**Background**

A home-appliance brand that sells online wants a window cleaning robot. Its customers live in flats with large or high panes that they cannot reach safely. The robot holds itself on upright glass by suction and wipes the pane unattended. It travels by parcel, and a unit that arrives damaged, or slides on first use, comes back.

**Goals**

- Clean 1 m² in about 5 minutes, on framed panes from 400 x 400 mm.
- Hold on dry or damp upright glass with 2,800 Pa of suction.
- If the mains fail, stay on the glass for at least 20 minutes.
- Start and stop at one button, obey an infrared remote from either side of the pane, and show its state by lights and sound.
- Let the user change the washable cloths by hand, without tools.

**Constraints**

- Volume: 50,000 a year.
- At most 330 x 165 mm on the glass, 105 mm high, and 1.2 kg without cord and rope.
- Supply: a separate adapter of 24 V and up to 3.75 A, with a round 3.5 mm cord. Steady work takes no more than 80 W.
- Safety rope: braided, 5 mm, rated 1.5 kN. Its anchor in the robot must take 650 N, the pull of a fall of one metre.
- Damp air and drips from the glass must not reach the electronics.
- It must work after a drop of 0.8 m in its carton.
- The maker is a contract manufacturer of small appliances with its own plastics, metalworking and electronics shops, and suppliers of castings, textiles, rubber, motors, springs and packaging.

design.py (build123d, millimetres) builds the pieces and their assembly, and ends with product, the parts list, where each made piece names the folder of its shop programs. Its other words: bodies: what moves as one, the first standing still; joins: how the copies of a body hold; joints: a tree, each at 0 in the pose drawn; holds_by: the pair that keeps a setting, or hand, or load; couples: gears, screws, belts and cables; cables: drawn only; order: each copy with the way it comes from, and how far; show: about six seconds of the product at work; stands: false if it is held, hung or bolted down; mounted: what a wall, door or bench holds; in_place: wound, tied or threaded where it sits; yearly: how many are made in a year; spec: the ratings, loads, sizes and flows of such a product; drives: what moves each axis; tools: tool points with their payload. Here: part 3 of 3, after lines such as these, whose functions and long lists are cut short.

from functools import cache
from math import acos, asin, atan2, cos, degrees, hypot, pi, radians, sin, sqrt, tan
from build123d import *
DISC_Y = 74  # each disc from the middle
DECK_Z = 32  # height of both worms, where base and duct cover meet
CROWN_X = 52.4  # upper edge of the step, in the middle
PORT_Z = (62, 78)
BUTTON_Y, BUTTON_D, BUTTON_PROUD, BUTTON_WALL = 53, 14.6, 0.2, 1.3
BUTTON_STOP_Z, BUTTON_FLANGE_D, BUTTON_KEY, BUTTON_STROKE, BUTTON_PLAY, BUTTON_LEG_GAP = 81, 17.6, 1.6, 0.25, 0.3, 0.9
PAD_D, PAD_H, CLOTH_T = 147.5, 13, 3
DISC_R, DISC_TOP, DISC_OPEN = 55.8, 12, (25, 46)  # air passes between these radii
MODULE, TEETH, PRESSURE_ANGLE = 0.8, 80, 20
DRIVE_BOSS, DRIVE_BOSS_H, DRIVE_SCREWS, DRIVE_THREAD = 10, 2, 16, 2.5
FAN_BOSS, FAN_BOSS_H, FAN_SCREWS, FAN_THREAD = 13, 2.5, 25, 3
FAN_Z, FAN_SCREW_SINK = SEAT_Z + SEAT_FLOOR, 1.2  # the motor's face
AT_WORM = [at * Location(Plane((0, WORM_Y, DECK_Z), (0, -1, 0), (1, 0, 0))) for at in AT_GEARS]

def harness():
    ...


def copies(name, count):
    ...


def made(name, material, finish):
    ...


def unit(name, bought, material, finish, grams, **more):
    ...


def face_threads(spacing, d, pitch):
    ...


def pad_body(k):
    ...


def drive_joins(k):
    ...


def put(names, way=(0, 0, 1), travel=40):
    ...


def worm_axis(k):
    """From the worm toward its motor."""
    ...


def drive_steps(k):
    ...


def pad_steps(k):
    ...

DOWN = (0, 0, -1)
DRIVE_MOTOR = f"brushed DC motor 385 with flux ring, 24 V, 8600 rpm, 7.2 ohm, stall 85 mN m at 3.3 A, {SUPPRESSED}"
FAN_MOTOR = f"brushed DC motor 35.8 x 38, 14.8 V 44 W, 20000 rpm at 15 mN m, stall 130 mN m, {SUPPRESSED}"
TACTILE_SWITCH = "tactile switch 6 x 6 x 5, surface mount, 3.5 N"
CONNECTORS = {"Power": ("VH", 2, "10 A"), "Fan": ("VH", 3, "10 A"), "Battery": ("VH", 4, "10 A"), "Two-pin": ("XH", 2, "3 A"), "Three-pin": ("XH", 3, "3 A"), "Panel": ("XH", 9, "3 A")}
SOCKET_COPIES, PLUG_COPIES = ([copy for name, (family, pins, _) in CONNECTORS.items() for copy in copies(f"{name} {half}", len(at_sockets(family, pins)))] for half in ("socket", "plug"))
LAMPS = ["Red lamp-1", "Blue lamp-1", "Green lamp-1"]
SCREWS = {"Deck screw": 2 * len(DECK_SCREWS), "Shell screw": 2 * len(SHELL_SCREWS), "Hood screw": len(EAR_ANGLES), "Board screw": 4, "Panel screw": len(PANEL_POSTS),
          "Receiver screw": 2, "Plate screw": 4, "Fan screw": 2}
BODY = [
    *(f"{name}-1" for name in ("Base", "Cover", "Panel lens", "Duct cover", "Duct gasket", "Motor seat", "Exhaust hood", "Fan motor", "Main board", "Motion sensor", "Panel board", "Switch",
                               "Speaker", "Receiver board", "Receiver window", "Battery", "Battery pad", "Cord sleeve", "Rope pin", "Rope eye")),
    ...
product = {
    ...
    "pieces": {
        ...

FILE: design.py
        **made("Panel board", "FR4", "green"),
        **made("Receiver board", "FR4", "green"),
        **made("Receiver window", "PC", "#3a0c10 plastic"),
        **made("Battery pad", "foam", "dark grey"),
        **made("Cord sleeve", "TPE", "black plastic"),
        **unit("Drive motor", DRIVE_MOTOR, "steel", "zinc steel", 74, threads=face_threads(DRIVE_SCREWS, DRIVE_THREAD, 0.45)),
        **unit("Drive motor shaft", DRIVE_MOTOR, "steel", "steel", 1.5),
        **unit("Fan motor", FAN_MOTOR, "steel", "zinc steel", 120, threads=face_threads(FAN_SCREWS, FAN_THREAD, 0.5)),
        **unit("Fan motor shaft", FAN_MOTOR, "steel", "steel", 3),
        **unit("Battery", "lithium-ion pack 4S 14500, 14.8 V 750 mAh, 8 C peak, with protection board and thermistor", "lithium-ion cells", "#1560d0 plastic", 80),
        **unit("Speaker", "mylar-cone speaker, 20 mm round, 8 ohm, 0.5 W", "zinc steel", "black", 2.5),
        **unit("Switch", TACTILE_SWITCH, "PA6", "black plastic", 0.25),
        **unit("Switch plunger", TACTILE_SWITCH, "acetal (POM)", "grey plastic", 0.03),
        **unit("Red lamp", "tower LED 2 mm, red, 20 mA, on a spacer", "epoxy", "#f0282c plastic", 0.15),
        **unit("Blue lamp", "tower LED 2 mm, blue, 20 mA, on a spacer", "epoxy", "#38a8ff plastic", 0.15),
        **unit("Green lamp", "tower LED 2 mm, green, 20 mA, on a spacer", "epoxy", "#18e040 plastic", 0.15),
        **unit("Motion sensor", "six-axis motion sensor, gyroscope and accelerometer, LGA-14, 2.5 x 3 x 0.83", "epoxy", "black plastic", 0.02),
        **unit("Hem elastic", "braided elastic cord 2 mm, loop of 305", "rubber", "#d0d0d0", 1),
        **unit("Rope pin", "hardened dowel pin 4 m6 x 20, stainless steel, ISO 8734", "stainless steel 420", "stainless steel", 2),
        **unit("Rope eye", "braided polyester safety rope 5 mm, 1.5 kN, knotted end", "polyester cord", "#2c2c2e", 0.8),
        **{f"{name} {half}": {"bought": f"JST {family} {kind}, {pins} pins, {amps}", "material": "PA6", "finish": "white plastic", "grams": 0.2 * pins}
           for name, (family, pins, amps) in CONNECTORS.items() for half, kind in (("socket", "board header"), ("plug", "crimp plug"))},
        "Shaft bearing inner": {"bought": "BEARING 688"},
        "Shaft bearing outer": {"bought": "BEARING 688"},
        "Worm bearing inner": {"bought": "BEARING 684"},
        "Worm bearing outer": {"bought": "BEARING 684"},
        "Worm clip": {"bought": "DIN6799 3.2"},
        "Deck screw": {"bought": "TAPPING 2.9x9.5"},
        "Shell screw": {"bought": "TAPPING 2.9x9.5"},
        "Board screw": {"bought": "TAPPING 2.9x9.5"},
        "Hood screw": {"bought": "TAPPING 2.9x22"},  # through hood, seat and duct cover into the base
        "Panel screw": {"bought": "TAPPING 2.2x6.5"},
        "Receiver screw": {"bought": "TAPPING 2.2x6.5"},
        # The machine screws lock by a nylon patch: liquid lockers crack ABS and PC-ABS
        "Plate screw": {"bought": "ISO7045 M2.5x4"},
        "Disc screw": {"bought": "ISO7045 M3x8"},  # the hexagon carries the torque
        "Fan screw": {"bought": "ISO7380 M3x5"},  # 0.25 N m, or 14 MPa under its washer
        "Washer": {"bought": "ISO7089 M3"},  # captive on its screw
    },
    "stands": False,
    "mounted": ["Cloth-2"],
    "bodies": {
        "rear pad": pad_body(2),
        "body": BODY,
        "front pad": pad_body(1),
        "front worm": ["Worm-1", "Drive motor shaft-1", "Worm bearing inner-1", "Worm clip-1"],
        "rear worm": ["Worm-2", "Drive motor shaft-2", "Worm bearing inner-2", "Worm clip-2"],
        "impeller": ["Impeller-1", "Impeller bush-1", "Impeller shroud-1", "Fan motor shaft-1"],
        "button": ["Button-1", "Switch plunger-1"],
    },
    "joins": [
        *drive_joins(1), *drive_joins(2),
        ["Impeller-1", "Impeller bush-1", "overmould"], ["Impeller bush-1", "Fan motor shaft-1", "press"],
        ["Impeller shroud-1", "Impeller-1", "weld"],  # by ultrasound
        ["Button-1", "Switch plunger-1", "rests"],  # on an upright pane it floats within its play, captive by its flange
        ["Panel lens-1", "Cover-1", "glue"], ["Speaker-1", "Cover-1", "glue"], ["Receiver window-1", "Base-1", "glue"],
        ["Duct gasket-1", "Duct cover-1", "glue"], ["Battery pad-1", "Battery-1", "glue"],
        ["Base-1", "Rope pin-1", "overmould"], ["Rope eye-1", "Rope pin-1", "linked"],  # the rope is knotted round the pin
        *([copy, "Panel board-1", "solder"] for copy in ("Switch-1", *LAMPS)),
        *([copy, "Main board-1", "solder"] for copy in ("Motion sensor-1", *SOCKET_COPIES)),
        *([plug, socket, "press"] for plug, socket in zip(PLUG_COPIES, SOCKET_COPIES)),  # they latch, and pull off by hand
    ],
    "joints": [
        {"name": "rear disc", "type": "hinge", "on": "rear pad", "moves": "body", "at": [0, -DISC_Y, DECK_Z], "axis": [0, 0, -1]},
        {"name": "front disc", "type": "hinge", "on": "body", "moves": "front pad", "at": [0, DISC_Y, DECK_Z], "axis": [0, 0, 1]},
        {"name": "fan", "type": "hinge", "on": "body", "moves": "impeller", "at": [0, 0, FAN_Z], "axis": [0, 0, 1]},
        {"name": "front worm", "type": "hinge", "on": "body", "moves": "front worm", "at": list(AT_WORM[0].position), "axis": worm_axis(1)},
        {"name": "rear worm", "type": "hinge", "on": "body", "moves": "rear worm", "at": list(AT_WORM[1].position), "axis": worm_axis(2)},
        {"name": "button", "type": "slide", "on": "body", "moves": "button", "at": [0, BUTTON_Y, BUTTON_STOP_Z], "axis": [0, 0, -1], "range": [0, BUTTON_STROKE],
         "holds_by": ["Switch plunger-1", "Switch-1"]},  # it keeps no setting: the switch's dome returns it, and both stops are in the switch
    ],
    "couples": [
        {"follows": "front worm", "drive": "front disc", "ratio": TEETH, "between": ["Worm-1", "Worm wheel-1"]},
        {"follows": "rear worm", "drive": "rear disc", "ratio": TEETH, "between": ["Worm-2", "Worm wheel-2"]},
    ],
    # Drives: the greased worm passes 63%, so 1.4 N m at 70 rpm takes 28 mN m and 1.15 A at 5600 rpm; the drivers' limit of 1.65 A gives 2 N m.
    # A dry cloth asks 1 N m of the pad that wipes and the seal 0.05; the pads take turns, and the pivot's drive creeps at half that torque.
    # Each winding then loses 3.5 W on average (5.5 W at the rating), and rises 7 K a watt in the air from the hood's spout.
    # Fan: the rim runs at 77 m/s, which leaves 2850 Pa after losses, at 13 mN m with 3 l/s through the cloths and 1.4 l/s round the eye.
    "drives": [
        {"joint": "front disc", "by": ["Drive motor-1", "Drive motor shaft-1"], "rated": 1.4, "peak": 2.0, "speed": 420},
        {"joint": "rear disc", "by": ["Drive motor-2", "Drive motor shaft-2"], "rated": 1.4, "peak": 2.0, "speed": 420},
        {"joint": "fan", "by": ["Fan motor-1", "Fan motor shaft-1"], "rated": 0.015, "peak": 0.03, "speed": 120000},
    ],
    "tools": [{"on": "Cloth-1", "at": [0, DISC_Y, 0], "payload_kg": 0}],

    # Rails
    #   24 V, 3.75 A: the outside adapter, through the cord, a 10 A plug and a 4 A fuse; feeds both H-bridges and the charger.
    #     Walking at the rating: fan 39 W, wiping drive 28 W, pivot's drive (held under half duty) 11 W, logic 1 W: 79 W. At a frame the wiping drive takes 39 W for a moment: 90 W.
    #   Battery, 14.8 V, 1.6 A, 5.4 A peak: a 10 A plug (minus, thermistor's pair, plus), a 6.3 A fuse and a 12 A transistor that the controller holds on.
    #     A BQ24650 charges it at 0.4 A to 16.8 V in under three hours, and watches the thermistor by itself; it rests while the robot walks, which needs a full pack.
    #   Fan rail, 24 V or 14.8 V: whichever is higher, through two 8 A diodes; feeds the fan and the 5 V converter.
    #   5 V, 0.3 A: gate driver and amplifier. 3.3 V, 50 mA: controller, sensors, lamps and receivers.
    # Loads and inputs
    #   Front and rear drive motor, 1.15 A, 1.65 A peak: a DRV8870 with a shunt each, red and black pair on a 3 A plug. The controller slows a drive whose mean square current passes 0.8 A2.
    #   Fan motor, 3 A, 5.4 A peak: a low-side transistor with shunt, limiting comparator and 8 A freewheel diode, red and black pair on a 10 A plug.
    #     In a power cut both pads stand, and 1900 Pa hold the robot from a friction of 0.22: 22 W, down to 12.2 V at the pack, for 26 minutes (21 when it has aged to 80%).
    #   Button, three lamps, upper receiver and speaker: controller pins and amplifier, white nine-way ribbon. The button stops both H-bridges; the fan runs on.
    #   Lower receiver: three-way lead. Speaker: thin red and black pair from the panel board.
    #   Suction: silicone tube from the front pad to the pressure sensor. Swing and tilt: gyroscope and accelerometer in one chip on the main board; beyond 30 degrees from level the controller stops both discs.
    "cables": harness(),  # cord and rope run on for 5.5 m, to the adapter and to a fixture indoors
    "order": [
        {"put": ["Rope pin-1"]}, put("Base-1", DOWN),  # the base is injected round the pin in its mould
        put("Receiver window-1"), put("Receiver board-1"), put(copies("Receiver screw", 2)),
        *drive_steps(1), *drive_steps(2),
        {"group": "deck", "steps": [{"put": ["Duct cover-1"]}, put("Duct gasket-1", DOWN, 10)]},
        put("@deck"), put(copies("Deck screw", SCREWS["Deck screw"])),
        {"group": "rotor", "steps": [{"put": ["Impeller bush-1"]}, put("Impeller-1", DOWN, 15),  # injected round the bush in its mould
                                     put("Impeller shroud-1", DOWN, 10)]},  # welded, then balanced
        {"group": "fan", "steps": [{"put": ["Motor seat-1"]}, put(["Fan motor-1", "Fan motor shaft-1"]), put(copies("Washer", 4)[2:], DOWN, 20),
                                   put(copies("Fan screw", 2), DOWN, 20), put("@rotor", DOWN, 20)]},
        put("@fan"), put("Exhaust hood-1", travel=50), put(copies("Hood screw", SCREWS["Hood screw"])),
        {"group": "main board", "steps": [{"put": ["Main board-1"]}, put("Motion sensor-1", travel=10), put(SOCKET_COPIES, travel=10)]},
        put("@main board"), put(copies("Board screw", 4)),
        put("Battery-1"), put("Battery pad-1"), put("Cord sleeve-1"), put([plug for plug in PLUG_COPIES if plug != "Panel plug-1"], travel=20),
        {"group": "panel", "steps": [{"put": ["Panel board-1"]}, put(["Switch-1", "Switch plunger-1"], travel=10), put(LAMPS, travel=10)]},
        {"group": "cover", "steps": [{"put": ["Cover-1"]}, put(copies("Side trim", 2), travel=45), put("Waist insert-1", (-1, 0, 0), 20), put("Waist insert-2", (1, 0, 0), 20),
                                     put("Panel lens-1", travel=20), put("Speaker-1", DOWN, 45), put("Button-1", DOWN, 70), put("@panel", DOWN, 70), put(copies("Panel screw", 4), DOWN, 50)]},
        put("Panel plug-1", travel=20),  # while the cover is held beside the base
        put("@cover", travel=70), put(copies("Shell screw", SCREWS["Shell screw"]), DOWN, 55),
        *pad_steps(1), *pad_steps(2),
        {"put": ["Rope eye-1"], "in_place": "tied"},
    ],
    "show": [
        {"move": {"button": BUTTON_STROKE}, "seconds": 0.3},
        {"move": {"button": 0, "fan": 720}, "light": True, "seconds": 0.6},
        {"move": {"rear disc": 30, "front disc": 460, "fan": 3600}, "seconds": 1.2},
        {"move": {"rear disc": -30, "front disc": -340, "fan": 9000}, "seconds": 2},
        {"move": {"rear disc": 0, "front disc": 120, "fan": 12600}, "seconds": 1.2},
    ],
    "spec": {
        "size": [147.5, 295, 92],
        "grams": 950,
        "volts": 24,
        "watts": 80,
        # 2800 Pa press each pad on the glass with 35 N; the rope catches a fall of a metre.
        "loads": [
            *({"on": f"Disc-{k}", "newtons": 35, "way": list(DOWN)} for k in (1, 2)),
            *({"joint": f"{end} disc", "newton_metres": 2} for end in ("front", "rear")),
            {"on": "Rope pin-1", "newtons": 650, "way": [0, -1, 0]},
        ],
        # The pressure is suction: it lies under that of the room
        "flows": [{"of": "air", "bar": 0.028, "in": [sum(DISC_OPEN) / 2, s * DISC_Y, CLOTH_T + 2], "out": [s * CROWN_X, 0, sum(PORT_Z) / 2]} for s in (1, -1)],
    },
}
